**Background**

Pilots who race five-inch FPV quadcopters crash often and build their own craft around motors, boards, camera and battery that they already own. We want to sell them the bare frame as a kit: the structure that holds four motors, with protection for the camera and boards. It flies outdoors over grass and concrete.

**Goals**

- 212 mm between diagonally opposite motors, for 127 mm propellers with at least 8 mm between neighbouring tips.
- Frame mass below 85 g.
- Each motor pulls up to 14 N. The structure must bear this on all four motors with a strength factor of at least 2, and no motor may rise more than 3 mm, because flexing upsets the gyroscope.
- A broken arm can be replaced alone, with hand tools.
- The ground meets the frame before it meets a motor, and the camera survives nose-first hits.

**Constraints**

- Volume: 3,000 frames a year.
- Making cost: about 15 US dollars a kit, tooling included.
- Shipping box: 225 x 200 mm inside, frame assembled.
- Motors: 22xx size, 28 mm across, M3 holes on 16 x 16 or 16 x 19 mm, with a 7 mm clear hole for the shaft's clip.
- Boards: 30.5 x 30.5 mm pattern with M3 holes, or 20 x 20 mm with M2. There must be a place to tie down a radio receiver.
- Camera: 19 mm wide, held by an M2 screw in each side, with a 14 mm lens head. Tilt is adjustable from 25 to 60 degrees upward.
- Battery: 35 x 75 mm face, held by the buyer's strap. No screw head may touch it.
- Antennas: one bulkhead socket with 1/4-36 thread, and one video antenna leaving at the tail.

The designer's answer:

**Where the arms should point**

The frame has no driven axis of its own. It locates four motors and a camera, carries thrust and takes crashes. The governing flight case is 14 N upward at every motor, with the battery and boards holding the middle down.

A square layout on a 212 mm diagonal puts the motors 150 mm apart both ways. I stretch it to 136.6 mm across and 162.2 mm along, so that the rear propellers sit further from the wake of the front ones. Side by side, the 127 mm propellers still have 136.6 - 127 = 9.6 mm between tips.

A single plate with integral arms needs no arm bolts, but one broken arm scraps it, and its blank is about 201 x 176 mm, or 354 cm². Four separate arms of 90 x 30 mm and a 95 x 60 mm centre plate come out of about 165 cm². Replacement and cost both favour separate arms.

Arms aimed at the centre would put their inner bolts at 22.8 mm from the long axis and force a wide plate under the boards. I turn each arm to 49 degrees from the long axis. The inner bolts then land at x = ±15.0, y = ±34.8 mm, ahead of and behind the boards. The plate's waist can be 38 mm wide, and a battery strap wraps round its straight flanks.

**What 14 N does to an arm**

Each arm is 4 mm thick with an 8 mm shank, flaring to nearly 12 mm at the outer bolt, 61.3 mm from the motor. The weakest section is there, where the 3.2 mm hole leaves about 8.4 mm of width. The moment is 14 x 61.3 = 858 N mm, the section modulus 8.4 x 4² / 6 = 22.4 mm³ and the stress 38 MPa. At 3 mm thick it would be 68 MPa, with more than twice the bending.

The material is where cost and stiffness pull apart. Carbon twill laminate has a modulus of about 50 GPa, phenolic laminate about 8 GPa with 130 MPa strength. The outlines are sized for carbon, but I judge that its sheet would take most of a 15 dollar kit, so this version is in phenolic. The price is flex: at a constant width of 8 mm an arm bends 14 x 61.3³ / (3 x 8,000 x 42.7) = 3.1 mm, and the flare takes only a little off that. I return to it in the check.

The centre plate is 3 mm thick. Two motors bend its waist with 28 x 80.9 = 2,265 N mm. Across the front pair of M2 holes 33.6 mm of width remains, so the modulus is 50.4 mm³ and the stress 45 MPa. That is the highest of these stresses, and it is why the waist has no lightening holes.

Both laminate parts are routed. At 3,000 kits a year the outline can change without a new tool, and every hole is at least 2.2 mm, so a 2 mm cutter does all of it.

Two M3 bolts in line, 9.3 mm apart, clamp each arm to a finger of the plate. That pitch leaves 1.8 mm between the 7.5 mm nut flanges. Thrust adds about 14 x 70.6 / 9.3 = 106 N to the outer bolt. Tightening to 0.8 N m gives roughly 0.8 / (0.2 x 0.003) = 1,300 N of clamp, so the joint stays shut.

At the motor end, four radial slots round a 7 mm hole for the shaft's clip accept both hole patterns. Two prongs reach 19.6 mm from the motor axis. A line across their tips lies 14.9 mm out, just beyond the 14 mm radius of the motor. They bring the frame to 201 x 176 mm, inside the box.

**Covering the camera and boards**

A flat top plate on standoffs is simple, but the camera then needs its own side plates and the nose stays hard and exposed. One soft canopy holds the camera, covers most of the boards from above and gives when it hits. I make it in TPU with 2 mm walls, thickening to about 4 mm at the middle of the nose. Printing takes hours apiece; 3,000 a year pays for an injection mould. The mould parts along the lower edge, with slides for the chin and for the screw recess in each cheek.

The camera sits between cheek pads 19.6 mm apart. Its two M2 screws draw the soft pads onto the 19 mm case, and friction holds the tilt. The window's throat is 14.6 mm wide for the 14 mm lens.

The canopy shares the inner arm bolts, so the plate needs no extra holes for it. At the rear, two 20 mm aluminium standoffs screw onto the bolt ends. Collars under the canopy's ears fit over them and take side loads, so the screws only hold it down. These screws have a nylon patch, because TPU creeps and keeps no preload. At the front, threads in TPU would pull out, so a 6 x 6 mm aluminium standoff is moulded into each foot. The M3 x 16 bolts pass through 3 + 4 + 4.6 = 11.6 mm of plate, arm and nut, and enter the standoffs by 4.4 mm.

In plan the canopy's feet come nearest to the propellers: 70.6 - 4.7 - 63.5 = 2.4 mm.

**Boards above, battery below**

The canopy occupies the top, so the battery goes underneath. A self-adhesive EPDM pad grips it and keeps it off the 1.65 mm screw heads. I allow for a crash that crushes the rubber to half its thickness: a 3 mm pad would then let the heads 0.15 mm into the pack. At 5 mm it keeps them 3.35 mm clear at rest and 2.5 - 1.65 = 0.85 mm when crushed by half. Notches round the heads let a key reach them.

Nylon posts carry boards of the 30.5 mm pattern; the plate's M2 holes take a 20 mm stack on the buyer's own screws. Each 6 mm stud takes a 1.6 mm board, two 0.8 mm PET leaves and a 2.4 mm nut, 5.6 mm in all. The upper leaf is a slotted tray for the receiver; the lower is an insulating shield that can move between two boards. A second board needs a further set of posts.

Under a 20 mm stack's tray and shield the 6 mm posts are too short. I reckon two such boards at 4 + 1.6 + 5 + 1.6 + 4 = 16.2 mm, with the gaps below and between them and the parts on top. So four nylon posts 20 mm high, with the same 6 mm studs, lie loose in the box, and the buyer fits them in place of the short ones. Their studs end 26 mm above the plate, about 4 mm below the canopy's edge. Pad, tray and shield are die-cut, which keeps them cheap.

Motor wires run along the arms under tape and enter through the canopy's open sides. A ring on the plate's right flank has a 6.5 mm hole for the antenna socket. The video antenna leaves through a notch in the tail, with two slots for its tie.

**Putting it together, and getting back in**

Outer bolts and rear inner bolts go up through the plate, then come the arms and all eight flanged lock nuts, the front inner two only laid in place. I tighten the rear arms now, with their motor centres set 136.6 mm apart, and the front ones likewise once their inner bolts are in and both diagonals agree. Stack screws, posts, shield, tray and nylon nuts follow, then the rear standoffs with medium threadlocker.

The canopy goes on next. Each front bolt passes through two threads, the nut's and the standoff's, which need not be in step. So the bolt is run in snug with the nut held, then both turn together until the foot sits on the nut, and then the nut is held again for the final torque. The rear canopy screws and the battery pad finish the job.

To open the bay, the two rear screws come out and the two front bolts are backed out nearly nine turns. The outer bolts keep the front arms on.

**Check against the brief**

- Diagonal and propellers: met as drawn, 212 mm and 9.6 mm between tips. Play in the bolt holes could take 3.7 mm of that gap, so the motors must be set 136.6 mm apart across before the arms are tightened.
- Mass below 85 g: to be weighed; I estimate 74 to 84 g, and 2 g more with the tall posts, without the arm guards asked for below. At worst that is 86 g, a miss, and weight would have to come off the canopy.
- Strength factor of 2 at 14 N: not shown. Nominal stress gives 130 / 45 = 2.9 at the plate's waist, but a small hole in a bent plate about doubles the stress at its edge, which leaves some 1.4. The change of laminate below has to cure this too, and the peaks at the hole edges are to be tested.
- Motor rise of 3 mm: missed. The arm alone uses nearly all of it, and with the plate I estimate 9.5 mm. I would not release the frame for flight in phenolic. The same outlines in carbon laminate should come to about 1.5 mm, but at the expense of the cost aim and of about 5 g, which may break the mass limit. Phenolic half as thick again comes to 9.5 / 1.5³ = 2.8 mm, too near the limit for an estimate, and it adds about 19 g to the 38 g of laminate and breaks the mass limit. The choice goes back to whoever set these targets.
- Arm replacement: met. The canopy comes off first, and a rear arm also needs its threadlocked standoff removed.
- Ground before motor: missed when the craft lands tilted or upside down, because the motor stands above the prongs. In an edge-on hit the prongs lead by only 0.9 mm straight outward, which a hard knock can use up; to be tested. Before release, each arm's end needs a TPU guard that stands outside the motor and reaches to just below the propeller; its shape has to be worked out, and its weight may break the mass limit. Upside down, the shaft's end still stands higher than such a guard: does the buyer accept that?
- Nose-first hits: to be tested. The laminate is the weak spot: even on nominal stress, about 48 N at one motor breaks its arm (130 x 22.4 / 61.3), and about 40 N at each of the two front motors breaks the plate's waist. The new laminate has to raise both.
- Volume: the routed and die-cut parts and the moulds for canopy and guards suit 3,000 a year.
- Cost: not costed; every piece and mould needs a quote before release. Phenolic sheet, separate arms, die-cut leaves and a single moulded canopy serve it. The guards and their mould come on top.
- Box: met, 201 x 176 mm.
- Motors and antennas: met, with the holes, slots and notch given above.
- Boards: the 30.5 mm pattern fits, but the shield lies flat on the board: missed for boards with parts on top. The kit needs four more 6 mm posts to lift the leaves. A 20 mm stack up to 20 mm tall fits under the shield on the tall posts, if no board's corner reaches more than 4.2 mm from the centre of its M2 hole. A larger board, as some speed controllers are, strikes the posts: missed for those.
- Receiver: to be tested. Over a 30.5 mm board, ties go through the tray's two inner slots, but the shield's opening leaves them only 0.8 mm of height under the tray until those further posts are added. The shield covers the four outer slots until it is moved. Over a 20 mm stack the tall posts carry the same tray. Where a larger board strikes the posts, they and the tray must stay out and the receiver has no place: missed for those.
- Camera: width and lens met; the hold and the full 25 to 60 degrees are to be tested with a camera fitted, and again with the tall posts, which raise the shield behind it. If the tilt slips as the TPU creeps, the cheeks need rigid inserts.
- Battery: 3.35 mm clear with the rubber at rest and 0.85 mm with it crushed to half; to be tested under a tight strap and in hard landings. The buyer's own M2 screws under a 20 mm stack can have heads 2 mm high, which leaves only 2.5 - 2 = 0.5 mm when crushed. A screw head pressed into a lithium pack can set it on fire, so no kit ships before crash tests show how far the rubber crushes and the pack bulges into the notches. If 5 mm is not enough, more costs about 2 g per millimetre. The strap has 30.5 - 5.5 = 25 mm between the posts, but only about 16 mm between the nuts of a 20 mm stack: is the buyer's narrow enough?

The model does not yet include the arm guards. It shows the frame with the 6 mm posts fitted, and not the loose tall ones.

Two smaller trade-offs remain. Opening the canopy needs a spanner as well as a key. The camera pads are up to about 5 mm thick, so the cheeks may show sink marks.

design.py (build123d, millimetres) builds the pieces and their assembly, and ends with product, the parts list, where each made piece names the folder of its shop programs. Its other words: bodies: what moves as one, the first standing still; joins: how the copies of a body hold; joints: a tree, each at 0 in the pose drawn; after: joints that move first; holds_by: the pair that keeps a setting, or hand, or load; lifted: off the floor for this move; stops: copies that meet at the end of a range; order: each copy with the way it comes from, and how far; show: about six seconds of the product at work; comes_out: pulls right out; yearly: how many are made in a year; spec: the ratings, loads, sizes and flows of such a product.

FILE: design.py
"""212 mm five-inch racing quadcopter frame with a TPU canopy, as it is sold: motors, boards, camera, battery and its strap are the buyer's."""
import functools
import math

from build123d import *

# The nose points to -y; +x is the craft's left side.

# ---- Layout: a stretched X
DIAGONAL = 212
DIAGONAL_ANGLE = 40.1  # of a motor's diagonal from the long axis
ARM_ANGLE = 49  # of an arm from the long axis
OVERHANG = 61.3  # motor axis to outer bolt
BOLT_PITCH = 9.3
M3 = 3
M3_PITCH = 0.5
M3_CORE = 2.5
M3_CLEAR = 3.2
CORNERS = [(1, -1), (-1, -1), (-1, 1), (1, 1)]  # front left, front right, rear right, rear left
SIDES = (1, -1)


def on_arm(inward, across=0.0):
    """A point of the rear left arm, so far inward from its motor axis and so far toward the tail side."""
    d, a = math.radians(DIAGONAL_ANGLE), math.radians(ARM_ANGLE)
    return (DIAGONAL / 2 * math.sin(d) - inward * math.sin(a) - across * math.cos(a),
            DIAGONAL / 2 * math.cos(d) - inward * math.cos(a) + across * math.sin(a))


MOTOR_X, MOTOR_Y = on_arm(0)
OUTER_X, OUTER_Y = on_arm(OVERHANG)
INNER_X, INNER_Y = on_arm(OVERHANG + BOLT_PITCH)
FEET = [(side * INNER_X, -INNER_Y) for side in SIDES]
EARS = [(side * INNER_X, INNER_Y) for side in SIDES]

ARM_T = 4
SHANK_W = 8
FLARE_FROM = 44  # from the motor axis
FLARE_W = 12  # at the outer bolt
FLARE_R = 12
ROOT_R = 4.5
SHAFT_HOLE_D = 7
SLOT_ANGLE = 45
MOTOR_PATTERN = (16, 19)  # M3 holes of 22xx motors: 16 x 16 and 16 x 19
LOBE_R = 4.2
PRONG_AT = 16  # centre of the prong's round tip
PRONG_R = 3.6
PRONG_ROOT_W = 11.4  # at the motor axis
NECK_R = 4  # shank to lobe
WAIST_R = 4.5  # lobe to prong
CROTCH_R = 3  # between the prongs

PLATE_T = 3
PLATE_W = 38
FLANK_L = 33  # the straight part of each side
FLANK_R = 10
FINGER_W = 10.6
FINGER_PAST = 4.2  # beyond the outer bolt
FINGER_R = 0.8
PLATE_END_Y = 39.6  # middle of the concave ends
TAB_AT = (-24.6, -16.3)
TAB_R = 6.5
TAB_HOLE_D = 6.5  # takes an SMA bulkhead socket, 1/4-36
TAB_BLENDS = (2.5, 1.5)  # behind, in front
POST_PAD_R = 4.4  # the flank swells round the front stack hole
STACK = 30.5  # flight controller pattern 30.5 x 30.5, M3
STACK_Y = 9.8
POSTS = [(a * STACK / 2, STACK_Y + b * STACK / 2) for a, b in CORNERS]
SMALL_STACK = 20  # flight controller pattern 20 x 20, M2
M2_CLEAR = 2.2

# ---- Battery pad: self-adhesive rubber under the plate
PAD_T = 5  # keeps the pack 3.35 clear of the screw heads, and 0.85 when crushed to half
PAD_W, PAD_L = 32, 72  # for a 35 x 75 pack
PAD_HEAD_ROOM = 8
PAD_M2_HEAD_ROOM = 5
PAD_WINDOW = (7, 48, 3)  # width, length, corner radius
PAD_CORNER_R = 1.5

# ---- Tray and the shield under it
LEAF_T = 0.8
LEAF_EAR_R = 2.7
LEAF_HOLE_D = 3.4
TRAY_WAIST = 30
TRAY_BLEND_R = 2
TRAY_LONG_SLOT = (5, 19, 3)  # off the middle, length, width
TRAY_TIE_SLOT = (11.8, 6.8, 8.4, 2.4)  # off the middle, along, length, width
SHIELD_W = 34
SHIELD_OPENING = (14, 19, 2)  # width, length, corner radius

# ---- Bought hardware
BUTTON_HEAD_D, BUTTON_HEAD_H, BUTTON_KEY = 5.7, 1.65, 2  # ISO 7380 M3, class 10.9
OUTER_BOLT_L = 12
INNER_BOLT_L = 16  # 4.4 of it in the standoff
CANOPY_SCREW_L = 8  # 5.5 of it in the standoff
STACK_SCREW_L = 6  # 3 of it in the post
HEX_AF = 5.5
FLANGE_D, FLANGE_H = 7.5, 0.6
LOCK_HEX_H, LOCK_NUT_H = 3.1, 4.6
LOCK_CROWN_D, LOCK_RING_D = 5.4, 3.9
PLAIN_NUT_H = 2.4
# Stacking posts, M3 x 6 + 6. A stud takes one 1.6 board, both leaves and the whole nut (5.6). For a second board,
# the like posts that come with it screw 4.4 onto the studs over the first, and the leaves and nuts move up a tier.
# For a 20 x 20 stack, four loose posts M3 x 20 + 6 from the box take the place of these.
POST_H, POST_STUD_L = 6, 6
POST_THREAD_L = 4.5

# ---- Standoffs
STANDOFF_D = 5
REAR_STANDOFF_L = 20
STANDOFF_THREAD_L = 7.5  # from each end
STANDOFF_CHAMFER = 0.2
FRONT_STANDOFF_D, FRONT_STANDOFF_L = 6, 6  # moulded into the canopy's foot
FRONT_WAIST_D = 4.6  # the TPU that fills the waist keys it against pulling out
FRONT_WAIST_Z = (1, 4)

# ---- Canopy; its z = 0 is the underside of the front feet
WALL = 2
DRAFT = 1
CROWN_R = 25  # across the nose and the facet above the window
# Guide sections fan from level at the chin to upright at the tail. Each runs from the ridge down to a base under the skirt.
CANOPY_ROWS = [
    # ridge y, z;  base y, z;  half width at base, at crease;  crease angle;  shoulder x, drop;  lean of the side;  roof thickness
    (-40.5, -2.5, -20, -2.5, 19.5, 4.5, 0, 15, 3, 8, 2),
    (-43.5, 9.5, -19.5, -1, 19.5, 4, 0, 12, 6, 8, 4.5),
    (-43, 23.5, -19, 0.5, 20.5, 4.5, 0, 10.5, 7.5, 9, 5),
    (-37, 29, -18, 2.5, 21, 5.5, 0, 10.5, 7.5, 9, 4.5),
    (-30.5, 34, -16.5, 4.5, 21.5, 5.5, 0, 10, 8, 9, 4.5),
    (-24, 39.5, -14, 6.5, 21, 4, 0, 10, 7.5, 10, 4.5),
    (-17, 42, -10, 9.5, 19.5, 2, 32, 11.5, 8, 14, 4.5),
    (-8.5, 43.5, -4, 12.5, 16.5, 0.3, 58, 11.5, 8.5, 12, 5),
    (2.5, 40, 5, 15.5, 13.5, 0.3, 60, 11, 6.5, 12, 5),
    (13.5, 35.5, 15, 16.5, 13.5, 0.3, 48, 12, 3.5, 12, 4),
    (24.5, 31, 26, 16.5, 15, 0.3, 30, 15, 2, 9, 3),
    (36, 27.2, 37, 16.5, 17, 0.3, 9, 17, 1, 6, 2),
    (50, 24.5, 50, 16.5, 19.5, 0.3, 3, 18.5, 0, 6, 2),
]
SKIRT = [(-21, 10), (-12, 18), (-2, 24), (8, 26), (19, 24.5)]  # y, z of the lower edge, from the cheek's corner back
SKIRT_BEVEL = [(18.6, -30.5, -0.5), (18.5, -28.5, 6), (20, -24, 11), (20.5, -21, 14), (20.5, -15, 15)]  # crest of a ridge in the parting, which bevels the cheek's edge
SKIRT_RIDGE = (8.5, 8)  # its width and height
FOOT_D, FOOT_H = 9.2, 7.8
CHIN_Y = -39.2  # inside of the nose at its lower edge; it rises from there with draft
SCALLOP_D = 7.8
SCALLOP_EDGE_R = 0.8
EAR_D, EAR_H = 8.4, 6
EAR_WEB = [(12.5, 21), (17, 33)]  # x, y: the shoulder runs out of the flank into the ear
EAR_BLEND_R = 3
EAR_FLOOR = 2.5
EAR_BORE_D = 6
COLLAR_D, COLLAR_H = 7.7, 2  # under each ear; it sits over the standoff's end and takes the side loads off the screw
COLLAR_PLAY = 0.1
BOSS_EDGE_R = 0.5
WINDOW_AT = (-29.4, 28.7)  # y, z of the middle of the funnel's foot
WINDOW_TILT = 40
WINDOW_L, WINDOW_W = 25, 12.3  # foot of the funnel, which the throat cuts wider
THROAT_W = 14.6  # passes the 14 mm head of an M12 lens
THROAT_RISE = 1.8  # above the funnel's foot, so that it opens into the funnel all round
FUNNEL_ANGLE = 50  # from the window's axis
RIM_R = 1.2
CAMERA_AT = (-23.8, 22.3)  # y, z of the tilt axis
CAMERA_SEAT = 19.6  # the two M2 side screws draw the soft pads onto a 19 mm micro camera, which tilts from 25 to 60 degrees
CAMERA_SWING_R = 11  # the case's front corners, up to 4.5 ahead of the axis, swing within this
CAMERA_CEILING = 8.3  # and stay within this of the axis toward the window
CAMERA_PAD_EDGE = 2  # below the axis
CAMERA_PAD_RUN = (-7.5, 14.5)  # along the window, from the axis
CAMERA_PAD_HEEL = -31.5  # y at which the pad runs down to the foot
CAMERA_PAD_T = 1.5  # under the screw's head
CAMERA_BORE_D = 4.6
TAIL_TIP = (4, 47.4)
TAIL_EDGE = [(7.4, 44), (9.6, 40), (12, 38.6)]
NOTCH_W, NOTCH_Y = 6, 36.6
TIE_SLOT_AT, TIE_SLOT_L, TIE_SLOT_W = (5.9, 39.8), 4, 1.3

# ---- Heights above the floor; the frame stands on its battery pad
PLATE_Z = PAD_T
ARM_Z = PLATE_Z + PLATE_T
NUT_Z = ARM_Z + ARM_T
SEAT_Z = NUT_Z + LOCK_NUT_H
SHIELD_Z = ARM_Z + POST_H
TRAY_Z = SHIELD_Z + LEAF_T

UP = (Align.CENTER, Align.CENTER, Align.MIN)
DOWN = (Align.CENTER, Align.CENTER, Align.MAX)
REACH = 70  # cutters and mould faces run out this far


def polar(radius, degrees):
    return radius * math.cos(math.radians(degrees)), radius * math.sin(math.radians(degrees))


def nearest(vertices, *points):
    return [vertices.sort_by_distance((*point, 0))[0] for point in points]


def both_ways(x, y):
    return (x, y), (x, -y)


def make_arm():
    """The motor axis is the origin, and the root lies toward -x."""
    inner_bolt = -OVERHANG - BOLT_PITCH
    slot_in, slot_out = (size / 2 for size in MOTOR_PATTERN)
    with BuildPart() as arm:
        with BuildSketch() as outline:
            with BuildLine():
                half = Polyline((0, SHANK_W / 2), (-FLARE_FROM, SHANK_W / 2), (-OVERHANG, FLARE_W / 2), (inner_bolt + BOLT_PITCH / 3, ROOT_R), (inner_bolt, ROOT_R))
                mirror(half, Plane.XZ)
                ThreePointArc((inner_bolt, ROOT_R), (inner_bolt - ROOT_R, 0), (inner_bolt, -ROOT_R))
                Line(*both_ways(0, SHANK_W / 2))
            make_face()
            fillet(nearest(outline.vertices(), *both_ways(-FLARE_FROM, SHANK_W / 2), *both_ways(-OVERHANG, FLARE_W / 2)), FLARE_R)
            fillet(nearest(outline.vertices(), *both_ways(inner_bolt + BOLT_PITCH / 3, ROOT_R)), FLARE_R)
            for side in SIDES:
                SlotCenterPoint(polar(slot_out / 2, side * (180 - SLOT_ANGLE)), polar(slot_out, side * (180 - SLOT_ANGLE)), 2 * LOBE_R)
                add(prong().rotate(Axis.Z, side * SLOT_ANGLE))
            fillet(nearest(outline.vertices(), *both_ways(-slot_out, SHANK_W / 2)), NECK_R)
            fillet(nearest(outline.vertices(), *both_ways(0, SHANK_W)), WAIST_R)
            fillet(nearest(outline.vertices(), (slot_in, 0)), CROTCH_R)
        extrude(amount=ARM_T)
        with BuildSketch():
            Circle(SHAFT_HOLE_D / 2)
            with PolarLocations((slot_in + slot_out) / 2, 4, start_angle=SLOT_ANGLE):
                SlotCenterToCenter(slot_out - slot_in, M3_CLEAR)
            with Locations((-OVERHANG, 0), (inner_bolt, 0)):
                Circle(M3_CLEAR / 2)
        extrude(amount=ARM_T, mode=Mode.SUBTRACT)
    return arm.part


def prong():
    """A tapered finger along x with a round tip."""
    taper = math.degrees(math.atan2(PRONG_ROOT_W / 2, PRONG_AT) - math.asin(PRONG_R / math.hypot(PRONG_ROOT_W / 2, PRONG_AT)))
    x, y = polar(PRONG_R, 90 - taper)
    with BuildSketch(mode=Mode.PRIVATE) as finger:
        with BuildLine():
            Polyline((PRONG_AT + x, y), (0, PRONG_ROOT_W / 2), (0, -PRONG_ROOT_W / 2), (PRONG_AT + x, -y))
            ThreePointArc((PRONG_AT + x, -y), (PRONG_AT + PRONG_R, 0), (PRONG_AT + x, y))
        make_face()
    return finger.sketch


def make_centre_plate():
    """The waist carries the thrust of all four arms, so it has no lightening holes"""
    side_corner, end_corner = (on_arm(OVERHANG - FINGER_PAST, way * FINGER_W / 2) for way in (-1, 1))
    flank_end = (PLATE_W / 2, FLANK_L / 2)
    front_post = (STACK / 2, STACK_Y - STACK / 2)
    with BuildPart() as plate:
        with BuildSketch() as outline:
            with BuildLine():
                quarter = [end_corner, side_corner, flank_end]
                left = Polyline(*quarter, *[(x, -y) for x, y in reversed(quarter)])
                mirror(left, Plane.YZ)
                for way in SIDES:
                    ThreePointArc((end_corner[0], way * end_corner[1]), (0, way * PLATE_END_Y), (-end_corner[0], way * end_corner[1]))
            make_face()
            fillet(nearest(outline.vertices(), *[(a * x, b * y) for a, b in CORNERS for x, y in (side_corner, end_corner)]), FINGER_R)
            fillet(nearest(outline.vertices(), *[(a * flank_end[0], b * flank_end[1]) for a, b in CORNERS if (a, b) != (-1, -1)]), FLANK_R)
            # Ring tab on the right side, and the swell round the left front stack hole
            with Locations(TAB_AT):
                Circle(TAB_R)
                Rectangle(-TAB_AT[0], 2 * TAB_R, align=(Align.MIN, Align.CENTER))
            with Locations(front_post):
                Circle(POST_PAD_R)
            for way, radius in zip(SIDES, TAB_BLENDS):
                fillet(nearest(outline.vertices(), (-PLATE_W / 2, TAB_AT[1] + way * TAB_R)), radius)
            fillet(nearest(outline.vertices(), *[(PLATE_W / 2, front_post[1] + way * POST_PAD_R) for way in SIDES]), POST_PAD_R)
        extrude(amount=PLATE_T)
        with BuildSketch():
            with GridLocations(2 * OUTER_X, 2 * OUTER_Y, 2, 2):
                Circle(M3_CLEAR / 2)
            with GridLocations(2 * INNER_X, 2 * INNER_Y, 2, 2):
                Circle(M3_CLEAR / 2)
            with Locations((0, STACK_Y)):
                with GridLocations(STACK, STACK, 2, 2):
                    Circle(M3_CLEAR / 2)
                with GridLocations(SMALL_STACK, SMALL_STACK, 2, 2):
                    Circle(M2_CLEAR / 2)
            with Locations(TAB_AT):
                Circle(TAB_HOLE_D / 2)
        extrude(amount=PLATE_T, mode=Mode.SUBTRACT)
    return plate.part


def make_battery_pad():
    """Notched round the screw heads, those of a 20 x 20 stack too, so that a key reaches each of them."""
    with BuildPart() as pad:
        with BuildSketch() as outline:
            Rectangle(PAD_W, PAD_L)
            for front, back in ((-PAD_L, -INNER_Y), (STACK_Y - STACK / 2,) * 2, (STACK_Y + STACK / 2, PAD_L)):
                with GridLocations(2 * INNER_X + PAD_HEAD_ROOM, 0, 2, 1), Locations((0, (front + back) / 2)):
                    Rectangle(2 * PAD_HEAD_ROOM, back - front + PAD_HEAD_ROOM, mode=Mode.SUBTRACT)
            with Locations((0, STACK_Y)), GridLocations(SMALL_STACK - PAD_M2_HEAD_ROOM + PAD_W, SMALL_STACK, 2, 2):
                Rectangle(PAD_W, PAD_M2_HEAD_ROOM, mode=Mode.SUBTRACT)
            fillet(outline.vertices(), PAD_CORNER_R)
            RectangleRounded(*PAD_WINDOW, mode=Mode.SUBTRACT)
        extrude(amount=PAD_T)
    return pad.part


def leaf(width):
    """A square leaf with a pierced ear on each stack post."""
    with BuildSketch(mode=Mode.PRIVATE) as outline:
        Rectangle(width, width)
        with GridLocations(STACK, STACK, 2, 2):
            Circle(LEAF_EAR_R)
        fillet(outline.vertices(), TRAY_BLEND_R)
        with GridLocations(STACK, STACK, 2, 2):
            Circle(LEAF_HOLE_D / 2, mode=Mode.SUBTRACT)
    return outline.sketch


def make_tray():
    """Carries the receiver; ties pass through its slots."""
    with BuildPart() as tray:
        with BuildSketch():
            add(leaf(TRAY_WAIST))
            off, length, width = TRAY_LONG_SLOT
            with GridLocations(2 * off, 0, 2, 1):
                SlotOverall(length, width, rotation=90, mode=Mode.SUBTRACT)
            off, along, length, width = TRAY_TIE_SLOT
            with GridLocations(2 * off, 2 * along, 2, 2):
                SlotOverall(length, width, rotation=90, mode=Mode.SUBTRACT)
        extrude(amount=LEAF_T)
    return tray.part


def make_shield():
    """Lies under the tray as sold; the buyer puts it between two boards of the stack."""
    with BuildPart() as shield:
        with BuildSketch():
            add(leaf(SHIELD_W))
            RectangleRounded(*SHIELD_OPENING, mode=Mode.SUBTRACT)
        extrude(amount=LEAF_T)
    return shield.part


def make_rear_standoff():
    """Knurled outside, and tapped M3 from each end."""
    with BuildPart() as post:
        Cylinder(STANDOFF_D / 2, REAR_STANDOFF_L, align=UP)
        chamfer(post.edges().filter_by(GeomType.CIRCLE), STANDOFF_CHAMFER)
        Hole(M3_CORE / 2)
        with Locations((0, 0, 0), (0, 0, REAR_STANDOFF_L - STANDOFF_THREAD_L)):
            Cylinder(M3 / 2, STANDOFF_THREAD_L, align=UP, mode=Mode.SUBTRACT)
    return post.part


def spool():
    """Outside of the front standoff: a waist between two knurled lands."""
    low, high = FRONT_WAIST_Z
    with BuildPart(mode=Mode.PRIVATE) as blank:
        with BuildSketch(Plane.XZ):
            Rectangle(FRONT_STANDOFF_D / 2, FRONT_STANDOFF_L, align=Align.MIN)
            with Locations((FRONT_WAIST_D / 2, low)):
                Rectangle(FRONT_STANDOFF_D, high - low, align=Align.MIN, mode=Mode.SUBTRACT)
        revolve(axis=Axis.Z)
    return blank.part


def make_front_standoff():
    """Tapped through; the front inner arm bolt screws into it from below."""
    with BuildPart() as post:
        add(spool())
        Hole(M3 / 2)
    return post.part


# ---- Canopy: an outer body, less the room inside it, cut off along the skirt
def faired(rows):
    """Twice as many sections, on a smooth run between the guide sections."""
    out = [rows[0]]
    for k in range(len(rows) - 1):
        if k:
            out.append([(a + 6 * b + c) / 8 for a, b, c in zip(*rows[k - 1:k + 2])])
        out.append([(a + b) / 2 for a, b in zip(*rows[k:k + 2])])
    return out + [rows[-1]]


def canopy_section(row, inside):
    """A crown between two creases, and a flank from each crease down to the base; inside, one smooth arch a wall further in."""
    ridge_y, ridge_z, base_y, base_z, half, crease, angle, shoulder, drop, lean, roof = row
    rise = Vector(0, ridge_y - base_y, ridge_z - base_z)
    plane = Plane((0, base_y, base_z), x_dir=(1, 0, 0), z_dir=Vector(1, 0, 0).cross(rise))
    top, start, end = Vector(0, rise.length), Vector(crease, rise.length - crease ** 2 / (2 * CROWN_R)), Vector(half, 0)
    chord = (end - start).length
    fall = math.degrees(math.atan(crease / CROWN_R)) + angle
    valley, corner = start + Vector(polar(0.22 * chord, -fall)), Vector(shoulder, top.Y - drop)
    poles = [start, valley, valley, corner, corner, end + Vector(polar(0.3 * chord, 90 + lean)), end]
    flank = Edge.make_bezier(*poles)
    across = lambda points: [Vector(-p.X, p.Y) for p in reversed(points)]
    if inside:
        brow = (roof - WALL) * min(crease / 4, 1)  # the nose and the window's rim are thicker
        arch = [flank @ t + (flank % t).rotate(Axis.Z, -90) * (WALL + brow * share) for t, share in ((0.2, 0.75), (0.36, 0), (0.53, 0), (0.7, 0), (0.85, 0), (1, 0))]
        points = across(arch) + [top - Vector(0, roof)] + arch
        edges = [Edge.make_spline(points, parameters=list(range(len(points)))), Edge.make_line(points[-1], points[0])]
    else:
        crown = Edge.make_bezier(*across([start]), Vector(0, 2 * top.Y - start.Y), start)
        edges = [Edge.make_bezier(*across(poles)), crown, flank, Edge.make_line(end, *across([end]))]
    return plane * Face(Wire(edges))


def drafted(radius, z0, z1):
    """An upright round of that radius at z0, which narrows toward z1."""
    tip = radius - abs(z1 - z0) * math.tan(math.radians(DRAFT))
    return Solid.make_cone(radius, tip, abs(z1 - z0), Plane((0, 0, z0), z_dir=(0, 0, z1 - z0)))


def flared(radius, z0, z1):
    """An upright round of that radius at z0, which widens toward z1."""
    return drafted(radius + abs(z1 - z0) * math.tan(math.radians(DRAFT)), z1, z0)


def foot_boss():
    """With stock below z = 0 that the skirt cuts off."""
    blank = flared(FOOT_D / 2 - FOOT_H * math.tan(math.radians(DRAFT)) / 2, FOOT_H, -1)
    return blank.fillet(BOSS_EDGE_R, [blank.edges().sort_by(Axis.Z)[-1]])


def ears():
    """Each is blended into the flank by a web, and has stock below that the skirt cuts off."""
    start, end = EAR_WEB
    with BuildPart(mode=Mode.PRIVATE) as lugs:
        with BuildSketch(Plane.XY.offset(EAR_Z - 1)) as outline:
            with Locations(EARS[0]):
                Circle(EAR_D / 2)
            Polygon(start, end, (INNER_X - EAR_BORE_D / 2, INNER_Y), (start[0] - WALL, start[1]), align=None)
            fillet(nearest(outline.vertices(), (end[0], INNER_Y - EAR_D / 2)), EAR_BLEND_R)
        extrude(amount=EAR_H + 1)
        draft(lugs.faces().filter_by(Plane.XY, reverse=True), Plane.XY.offset(EAR_Z), DRAFT)
        fillet(lugs.edges().group_by(Axis.Z)[-1], BOSS_EDGE_R)
        mirror(about=Plane.YZ)
    return lugs.part


def lying_on(edges, cutter):
    """The edges that this cutter has left."""
    return [edge for edge in edges if all(cutter.shell().distance_to(edge @ t) < 0.01 for t in (0.1, 0.5, 0.9))]


EAR_Z = REAR_STANDOFF_L
WINDOW = Plane((0, *WINDOW_AT), x_dir=(0, *polar(1, WINDOW_TILT)), z_dir=(0, *polar(1, WINDOW_TILT + 90)))


@functools.cache
def window_funnel():
    with BuildPart(mode=Mode.PRIVATE) as funnel:
        for height in (-1, 0.6 * WINDOW_W):
            flare = 2 * height * math.tan(math.radians(FUNNEL_ANGLE))
            with BuildSketch(WINDOW.offset(height)):
                SlotOverall(WINDOW_L + flare, WINDOW_W + flare)
        loft()
    return funnel.part


@functools.cache
def canopy_outside():
    funnel = window_funnel()
    scallops = [Pos(at) * flared(SCALLOP_D / 2, FOOT_H - BOSS_EDGE_R, REACH) for at in FEET]
    with BuildPart(mode=Mode.PRIVATE) as body:
        loft([canopy_section(row, inside=False) for row in faired(CANOPY_ROWS)])
        add(funnel, mode=Mode.SUBTRACT)
        fillet([edge for edge in lying_on(body.edges(), funnel) if WINDOW.to_local_coords(edge @ 0.5).Z > RIM_R], RIM_R)
        for scallop in scallops:
            add(scallop, mode=Mode.SUBTRACT)
            fillet([edge for edge in lying_on(body.edges(), scallop) if edge.center().Z > FOOT_H and edge.geom_type != GeomType.LINE], SCALLOP_EDGE_R)
        # Split tail: two pointed tabs, the antenna notch and the slots for its tie
        with BuildSketch():
            with BuildLine():
                left = [Spline(TAIL_TIP, *TAIL_EDGE, (INNER_X, TAIL_EDGE[-1][1] - 0.2)),
                        Polyline((INNER_X, TAIL_EDGE[-1][1] - 0.2), EARS[0], (REACH, INNER_Y), (REACH, REACH), (0, REACH)),
                        Line(TAIL_TIP, (NOTCH_W / 2, NOTCH_Y + NOTCH_W / 2))]
                mirror(left, Plane.YZ)
                ThreePointArc((NOTCH_W / 2, NOTCH_Y + NOTCH_W / 2), (0, NOTCH_Y), (-NOTCH_W / 2, NOTCH_Y + NOTCH_W / 2))
            make_face()
            with Locations(*[(side * TIE_SLOT_AT[0], TIE_SLOT_AT[1]) for side in SIDES]):
                SlotOverall(TIE_SLOT_L, TIE_SLOT_W, rotation=90)
        extrude(amount=REACH, mode=Mode.SUBTRACT)
        with Locations(*FEET):
            add(foot_boss())
            add(flared(M3_CLEAR / 2, FRONT_STANDOFF_L, FOOT_H + 1), mode=Mode.SUBTRACT)
        add(ears())
        with Locations(*EARS):
            add(flared(EAR_BORE_D / 2, EAR_Z + EAR_FLOOR, EAR_Z + 2 * EAR_H), mode=Mode.SUBTRACT)
            add(flared(M3_CLEAR / 2, EAR_Z - 2, EAR_Z + EAR_H), mode=Mode.SUBTRACT)
    return body.part


@functools.cache
def canopy_room():
    """Inside of the shell; all of it opens downward, so that the core draws"""
    cos, sin = polar(1, DRAFT)
    axis, slope, normal = Vector(CAMERA_AT), Vector(polar(1, WINDOW_TILT)), Vector(polar(1, WINDOW_TILT + 90))
    nose, floor = CHIN_Y - WALL, -WALL
    with BuildPart(mode=Mode.PRIVATE) as bay:  # from the chin up to where the camera's case swings
        with BuildSketch(Plane.YZ):
            with Locations(axis):
                Circle(CAMERA_SWING_R)
            Polygon((nose, floor), (axis.X, floor), (axis.X, axis.Y + CAMERA_SWING_R), (nose, axis.Y + CAMERA_SWING_R), align=None)
            with Locations(axis + normal * CAMERA_CEILING):
                Rectangle(REACH, REACH, rotation=WINDOW_TILT, align=(Align.CENTER, Align.MIN), mode=Mode.SUBTRACT)
        extrude(amount=INNER_X - FOOT_D / 2, both=True)
    with BuildPart(mode=Mode.PRIVATE) as pads:  # the bay's two sides
        with BuildSketch(Plane((CAMERA_SEAT / 2, *CAMERA_AT), x_dir=(0, 1, 0), z_dir=(cos, 0, sin))):
            front, back = (slope * along - normal * CAMERA_PAD_EDGE for along in CAMERA_PAD_RUN)
            low, high = 2 * floor - axis.Y, REACH - axis.Y
            Polygon((-REACH, low), (CAMERA_PAD_HEEL - axis.X, low), front, back, (back.X, high), (-REACH, high), align=None)
        extrude(amount=CAMERA_SEAT / 2, dir=(1, 0, -1))
        mirror(about=Plane.YZ)
    with BuildPart(mode=Mode.PRIVATE) as throat:
        for height in (THROAT_RISE, -2 * WINDOW_AT[1]):
            flare = 2 * (THROAT_RISE - height) * math.tan(math.radians(DRAFT))
            with BuildSketch(Plane(WINDOW.origin + Vector(0, 0, height), WINDOW.x_dir, WINDOW.z_dir)):
                SlotOverall(WINDOW_L + flare, THROAT_W + flare)
        loft()
    with BuildPart(mode=Mode.PRIVATE) as bumper:  # the nose's wall
        with Locations((0, -INNER_Y, -REACH)):
            Box(REACH, REACH, 2 * REACH, align=(Align.CENTER, Align.MAX, Align.MIN))
        with Locations((0, CHIN_Y + CROWN_R)):
            add(drafted(CROWN_R + REACH * sin / cos, -REACH, REACH), mode=Mode.SUBTRACT)
    with BuildPart(mode=Mode.PRIVATE) as room:
        loft([canopy_section(row, inside=True) for row in faired(CANOPY_ROWS)])
        add(bay.part)
        add(throat.part)
        add(bumper.part, mode=Mode.SUBTRACT)
        add(pads.part, mode=Mode.SUBTRACT)
        with Locations(*EARS):
            add(flared(EAR_D / 2 - 0.3, EAR_Z - 2, EAR_Z + 2 * EAR_H), mode=Mode.SUBTRACT)
    return room.part


@functools.cache
def collar():
    """The ring under an ear, whose top is z = 0."""
    with BuildPart(mode=Mode.PRIVATE) as ring:
        add(drafted(COLLAR_D / 2, 0, -COLLAR_H))
        add(flared((STANDOFF_D + COLLAR_PLAY) / 2, 0, -COLLAR_H), mode=Mode.SUBTRACT)
        fillet(ring.edges().group_by(Axis.Z)[0], BOSS_EDGE_R)
    return ring.part


@functools.cache
def above_skirt():
    """All that lies above the canopy's lower edge, which is the mould's parting."""
    foot, ear = FOOT_D / 2 + 0.3, EAR_D / 2 + 0.3
    width, height = SKIRT_RIDGE
    with BuildPart(mode=Mode.PRIVATE) as ridges:
        for crest in SKIRT_BEVEL:
            with BuildSketch(Plane(crest, x_dir=(1, 0, 0), z_dir=(0, -1, 0))):
                Polygon((0, 0), (-width / 2, -height), (width / 2, -height), align=None)
        loft(ruled=True)
        mirror(about=Plane.YZ)
    with BuildPart(mode=Mode.PRIVATE) as space:
        with BuildSketch(Plane.YZ):
            with BuildLine():
                Polyline((INNER_Y - ear, EAR_Z), (REACH, EAR_Z), (REACH, REACH), (-REACH, REACH), (-REACH, 0), (-INNER_Y + foot, 0))
                Spline((-INNER_Y + foot, 0), *SKIRT, (INNER_Y - ear, EAR_Z))
            make_face()
        extrude(amount=REACH, both=True)
        add(ridges.part, mode=Mode.SUBTRACT)
    return space.part


@functools.cache
def camera_screw_way():
    """The recess and the M2 hole in the left cheek."""
    with BuildPart(mode=Mode.PRIVATE) as way:
        with Locations(Plane((CAMERA_SEAT / 2, *CAMERA_AT), z_dir=(1, 0, 0))):
            add(flared(M2_CLEAR / 2, -1, CAMERA_PAD_T))
            add(flared(CAMERA_BORE_D / 2, CAMERA_PAD_T, REACH))
    return way.part


def make_canopy():
    """Its origin lies midway between the two front standoffs, toward which the moulding shrinks."""
    outside, above, room, screw_way, ring, standoff = canopy_outside(), above_skirt(), canopy_room(), camera_screw_way(), collar(), spool()
    with BuildPart(mode=Mode.PRIVATE) as shell:
        add(outside)
        add(above, mode=Mode.INTERSECT)
        add(room, mode=Mode.SUBTRACT)
        add([screw_way, screw_way.mirror(Plane.YZ)], mode=Mode.SUBTRACT)
        with Locations(*FEET):
            add(standoff, mode=Mode.SUBTRACT)
        with Locations(*[(*at, EAR_Z) for at in EARS]):
            add(ring)
    with BuildPart() as canopy:
        with Locations((0, INNER_Y)):
            add(shell.part)
    return canopy.part


# ---- Bought parts
def shank(length):
    with BuildPart(mode=Mode.PRIVATE) as thread:
        Cylinder(M3 / 2, length, align=DOWN)
        chamfer(thread.edges().sort_by(Axis.Z)[0], 0.7 * M3_PITCH)
    return thread.part


def hexagon(height):
    with BuildPart(mode=Mode.PRIVATE) as bar:
        Cylinder(0.59 * HEX_AF, height, align=UP)
        chamfer(bar.edges().filter_by(GeomType.CIRCLE), 0.08 * HEX_AF)
        with BuildSketch():
            RegularPolygon(HEX_AF / 2, 6, major_radius=False)
        extrude(amount=height, mode=Mode.INTERSECT)
    return bar.part


def button_screw(length):
    crown, rim = BUTTON_HEAD_D / 4, 0.25
    with BuildPart() as screw:
        with BuildSketch(Plane.XZ):
            with BuildLine():
                Polyline((crown, BUTTON_HEAD_H), (0, BUTTON_HEAD_H), (0, 0), (BUTTON_HEAD_D / 2, 0), (BUTTON_HEAD_D / 2, rim))
                RadiusArc((crown, BUTTON_HEAD_H), (BUTTON_HEAD_D / 2, rim), 0.6 * BUTTON_HEAD_D)
            make_face()
        revolve(axis=Axis.Z)
        with BuildSketch(Plane.XY.offset(BUTTON_HEAD_H)):
            RegularPolygon(BUTTON_KEY / 2, 6, major_radius=False)
        extrude(amount=-0.65 * BUTTON_HEAD_H, mode=Mode.SUBTRACT)
        add(shank(length))
    return screw.part


def make_outer_bolt():
    return button_screw(OUTER_BOLT_L)


def make_inner_bolt():
    return button_screw(INNER_BOLT_L)


def make_canopy_screw():
    return button_screw(CANOPY_SCREW_L)


def make_stack_screw():
    return button_screw(STACK_SCREW_L)


def make_flange_nut():
    with BuildPart() as nut:
        Cylinder(LOCK_CROWN_D / 2, LOCK_NUT_H, align=UP)
        fillet(nut.edges().sort_by(Axis.Z)[-1], 0.5)
        add(hexagon(LOCK_HEX_H))
        Cylinder(FLANGE_D / 2, FLANGE_H, align=UP)
        with Locations((0, 0, FLANGE_H)):
            Cone(FLANGE_D / 2, LOCK_CROWN_D / 2, FLANGE_H, align=UP)
        with Locations((0, 0, LOCK_NUT_H)):
            CounterBoreHole(M3 / 2, LOCK_RING_D / 2, 0.3)  # the nylon ring lies under the rolled crown
    return nut.part


def make_stack_nut():
    with BuildPart() as nut:
        add(hexagon(PLAIN_NUT_H))
        Hole(M3 / 2)
    return nut.part


def make_stack_post():
    with BuildPart() as post:
        add(hexagon(POST_H))
        Cylinder(M3 / 2, POST_THREAD_L, align=UP, mode=Mode.SUBTRACT)
        with Locations(Location((0, 0, POST_H), (180, 0, 0))):
            add(shank(POST_STUD_L))
    return post.part


def m3_tapped(z0, z1):
    return {"male": False, "d": M3, "pitch": M3_PITCH, "from": [0, 0, z0], "to": [0, 0, z1]}


def m3_stud(z0, z1):
    return {**m3_tapped(z0, z1), "male": True}


def copies(name, count):
    return [f"{name}-{k + 1}" for k in range(count)]


if __name__ == "__main__":
    arm, flange_nut, outer_bolt, inner_bolt = make_arm(), make_flange_nut(), make_outer_bolt(), make_inner_bolt()
    stack_post, stack_nut, stack_screw = make_stack_post(), make_stack_nut(), make_stack_screw()
    rear_standoff, front_standoff, canopy_screw = make_rear_standoff(), make_front_standoff(), make_canopy_screw()
    outer = [(a * OUTER_X, b * OUTER_Y) for a, b in CORNERS]
    inner = [(a * INNER_X, b * INNER_Y) for a, b in CORNERS]
    from_below = (180, 0, 0)
    assembly = Compound(children=[
        Location((0, 0, PLATE_Z)) * make_centre_plate(),  # Centre plate-1
        Location((0, 0, PLATE_Z - PAD_T)) * make_battery_pad(),  # Battery pad-1
        *[Location((a * MOTOR_X, b * MOTOR_Y, ARM_Z), b * (90 - a * ARM_ANGLE)) * arm for a, b in CORNERS],  # Arm
        *[Location((*at, PLATE_Z), from_below) * outer_bolt for at in outer],  # Outer bolt
        *[Location((*at, PLATE_Z), from_below) * inner_bolt for at in inner],  # Inner bolt
        *[Location((*at, NUT_Z)) * flange_nut for at in outer + inner],  # Flange nut
        *[Location((*at, ARM_Z)) * stack_post for at in POSTS],  # Stack post
        *[Location((*at, PLATE_Z), from_below) * stack_screw for at in POSTS],  # Stack screw
        Location((0, STACK_Y, SHIELD_Z)) * make_shield(),  # Shield-1
        Location((0, STACK_Y, TRAY_Z)) * make_tray(),  # Tray-1
        *[Location((*at, TRAY_Z + LEAF_T)) * stack_nut for at in POSTS],  # Stack nut
        *[Location((*at, SEAT_Z)) * front_standoff for at in FEET],  # Front standoff
        *[Location((*at, SEAT_Z)) * rear_standoff for at in EARS],  # Rear standoff
        Location((0, -INNER_Y, SEAT_Z)) * make_canopy(),  # Canopy-1
        *[Location((*at, SEAT_Z + EAR_Z + EAR_FLOOR)) * canopy_screw for at in EARS],  # Canopy screw
    ])

CARBON = {"material": "phenolic laminate", "finish": "#48444a plastic"}
RED = {"material": "aluminium 6061-T6", "finish": "#d0202c anodised aluminium"}
BLACK = {**RED, "finish": "#202022 anodised aluminium"}
NYLON = {"material": "PA6", "finish": "black plastic"}
ABOVE, BELOW = [0, 0, 1], [0, 0, -1]
SCREWS, BOLTS = ("left screw", "right screw"), ("left bolt", "right bolt")
THRUST = 14  # N, the peak of a 2207 motor with a five-inch propeller
CANOPY_LIFT = 25
SCREW_OUT = 360 * (CANOPY_LIFT + 1) / M3_PITCH  # a screw is free after 11 turns, and is lifted the rest of the way
BOLT_OUT = 360 * (INNER_BOLT_L - (SEAT_Z - PLATE_Z)) / M3_PITCH  # back to the crown of its lock nut, which a spanner holds
OPENED = {**dict.fromkeys(SCREWS, SCREW_OUT), **dict.fromkeys(BOLTS, BOLT_OUT)}

product = {
    "name": "212 mm FPV racing quadcopter frame with TPU canopy",
    "yearly": 3000,
    "pieces": {
        "Centre plate": {"folder": "centre_plate", **CARBON},
        "Arm": {"folder": "arm", **CARBON},
        "Battery pad": {"folder": "battery_pad", "material": "rubber EPDM", "finish": "black rubber"},
        "Canopy": {"folder": "canopy", "material": "TPU", "finish": "#37363a plastic"},
        "Tray": {"folder": "tray", "material": "PET", "finish": "black plastic"},
        "Shield": {"folder": "shield", "material": "PET", "finish": "black plastic"},
        # The rear standoffs are jammed on the lock nuts' crowns, with medium threadlocker on the bolts' ends.
        "Rear standoff": {"folder": "rear_standoff", **RED, "threads": [m3_tapped(0, STANDOFF_THREAD_L), m3_tapped(REAR_STANDOFF_L, REAR_STANDOFF_L - STANDOFF_THREAD_L)]},
        "Front standoff": {"folder": "front_standoff", **BLACK, "threads": [m3_tapped(0, FRONT_STANDOFF_L)]},
        "Outer bolt": {"bought": f"ISO7380 M3x{OUTER_BOLT_L}", "finish": "zinc steel"},
        "Inner bolt": {"bought": f"ISO7380 M3x{INNER_BOLT_L}", "finish": "zinc steel"},
        # Run down only until the head seats on the TPU; the patch locks it without preload.
        "Canopy screw": {"bought": f"button head screw M3 x {CANOPY_SCREW_L} to ISO 7380, with nylon locking patch to DIN 267-28", "material": "bolt steel 23MnB4", "finish": "blackened steel",
                         "grams": 0.6, "threads": [m3_stud(0, -CANOPY_SCREW_L)]},
        "Stack screw": {"bought": f"ISO7380 M3x{STACK_SCREW_L}", "finish": "blackened steel"},
        "Flange nut": {"bought": "flanged nylon-insert lock nut M3, aluminium, anodised red", **RED, "grams": 0.25, "threads": [m3_tapped(0, LOCK_NUT_H - 0.3)]},
        "Stack post": {"bought": f"male-female hexagon standoff M3 x {POST_H} + {POST_STUD_L}, {HEX_AF} across flats, nylon", **NYLON, "grams": 0.19,
                       "threads": [m3_tapped(0, POST_THREAD_L), m3_stud(POST_H, POST_H + POST_STUD_L)]},
        "Stack nut": {"bought": "hexagon nut M3, nylon", **NYLON, "grams": 0.05, "threads": [m3_tapped(0, PLAIN_NUT_H)]},
    },
    # The kit has no motor and no powered axis. What moves is the way into the electronics bay: the canopy is bolted down at all four bosses,
    # and lifts off once its two rear screws are out and the two front inner arm bolts are backed out of its feet. The outer bolts keep the arms meanwhile.
    "bodies": {"frame": ["Centre plate-1"], "canopy": ["Canopy-1", *copies("Front standoff", 2)],
               **{name: [copy] for name, copy in zip(SCREWS + BOLTS, copies("Canopy screw", 2) + copies("Inner bolt", 2))}},
    "joins": [["Battery pad-1", "Centre plate-1", "glue"], *[["Canopy-1", copy, "overmould"] for copy in copies("Front standoff", 2)]],
    "joints": [
        *[{"name": name, "type": "screw", "on": "frame", "moves": name, "at": [*at, SEAT_Z + EAR_Z], "axis": ABOVE, "pitch": M3_PITCH,
           "range": [0, SCREW_OUT], "comes_out": True} for name, at in zip(SCREWS, EARS)],
        *[{"name": name, "type": "screw", "on": "frame", "moves": name, "at": [*at, NUT_Z], "axis": BELOW, "pitch": M3_PITCH,
           "range": [0, BOLT_OUT], "lifted": True} for name, at in zip(BOLTS, FEET)],
        {"name": "canopy", "type": "slide", "on": "frame", "moves": "canopy", "at": [*EARS[0], SEAT_Z + EAR_Z], "axis": ABOVE, "range": [0, CANOPY_LIFT],
         "comes_out": True, "after": OPENED, "holds_by": "hand", "lifted": True},
    ],
    "stops": [{"joint": "canopy", "at": 0, "between": ["Canopy-1", "Rear standoff-1"]}],
    "show": [
        {"move": OPENED, "seconds": 1.5},
        {"move": {"canopy": CANOPY_LIFT}, "seconds": 1.5},
        {"move": {"canopy": 0}, "seconds": 1.5},
        {"move": dict.fromkeys(OPENED, 0), "seconds": 1.5},
    ],
    "order": [
        {"put": ["Centre plate-1"]},
        {"put": copies("Outer bolt", 4) + copies("Inner bolt", 4)[2:], "from": BELOW, "travel": 20},
        {"put": copies("Arm", 4), "from": ABOVE, "travel": 20},
        {"put": copies("Flange nut", 8), "from": ABOVE, "travel": 15},
        {"put": copies("Stack screw", 4), "from": BELOW, "travel": 10},
        {"put": copies("Stack post", 4), "from": ABOVE, "travel": 10},
        {"put": ["Shield-1"], "from": ABOVE, "travel": 15},
        {"put": ["Tray-1"], "from": ABOVE, "travel": 15},
        {"put": copies("Stack nut", 4), "from": ABOVE, "travel": 10},
        {"put": copies("Rear standoff", 2), "from": ABOVE, "travel": 10},
        {"group": "pod", "steps": [{"put": ["Canopy-1"]}, {"put": copies("Front standoff", 2), "from": BELOW, "travel": 10}]},
        {"put": ["@pod"], "from": ABOVE, "travel": 30},
        # Each is run in snug with its nut held. The nut is then let go and turns with the bolt, which draws the foot down on the nut's crown
        # whatever the lie of the two threads. Only then is the nut held again and the bolt tightened, to 0.8 N m.
        {"put": copies("Inner bolt", 2), "from": BELOW, "travel": 20},
        {"put": copies("Canopy screw", 2), "from": ABOVE, "travel": 15},
        {"put": ["Battery pad-1"], "from": BELOW, "travel": 10},
    ],
    "spec": {"grams": 78,
             "loads": [{"on": arm_name, "newtons": THRUST, "way": ABOVE, "at": [a * MOTOR_X, b * MOTOR_Y, NUT_Z]} for arm_name, (a, b) in zip(copies("Arm", 4), CORNERS)],
             "mates": [["Centre plate-1", f"holes {STACK}"]]},
}
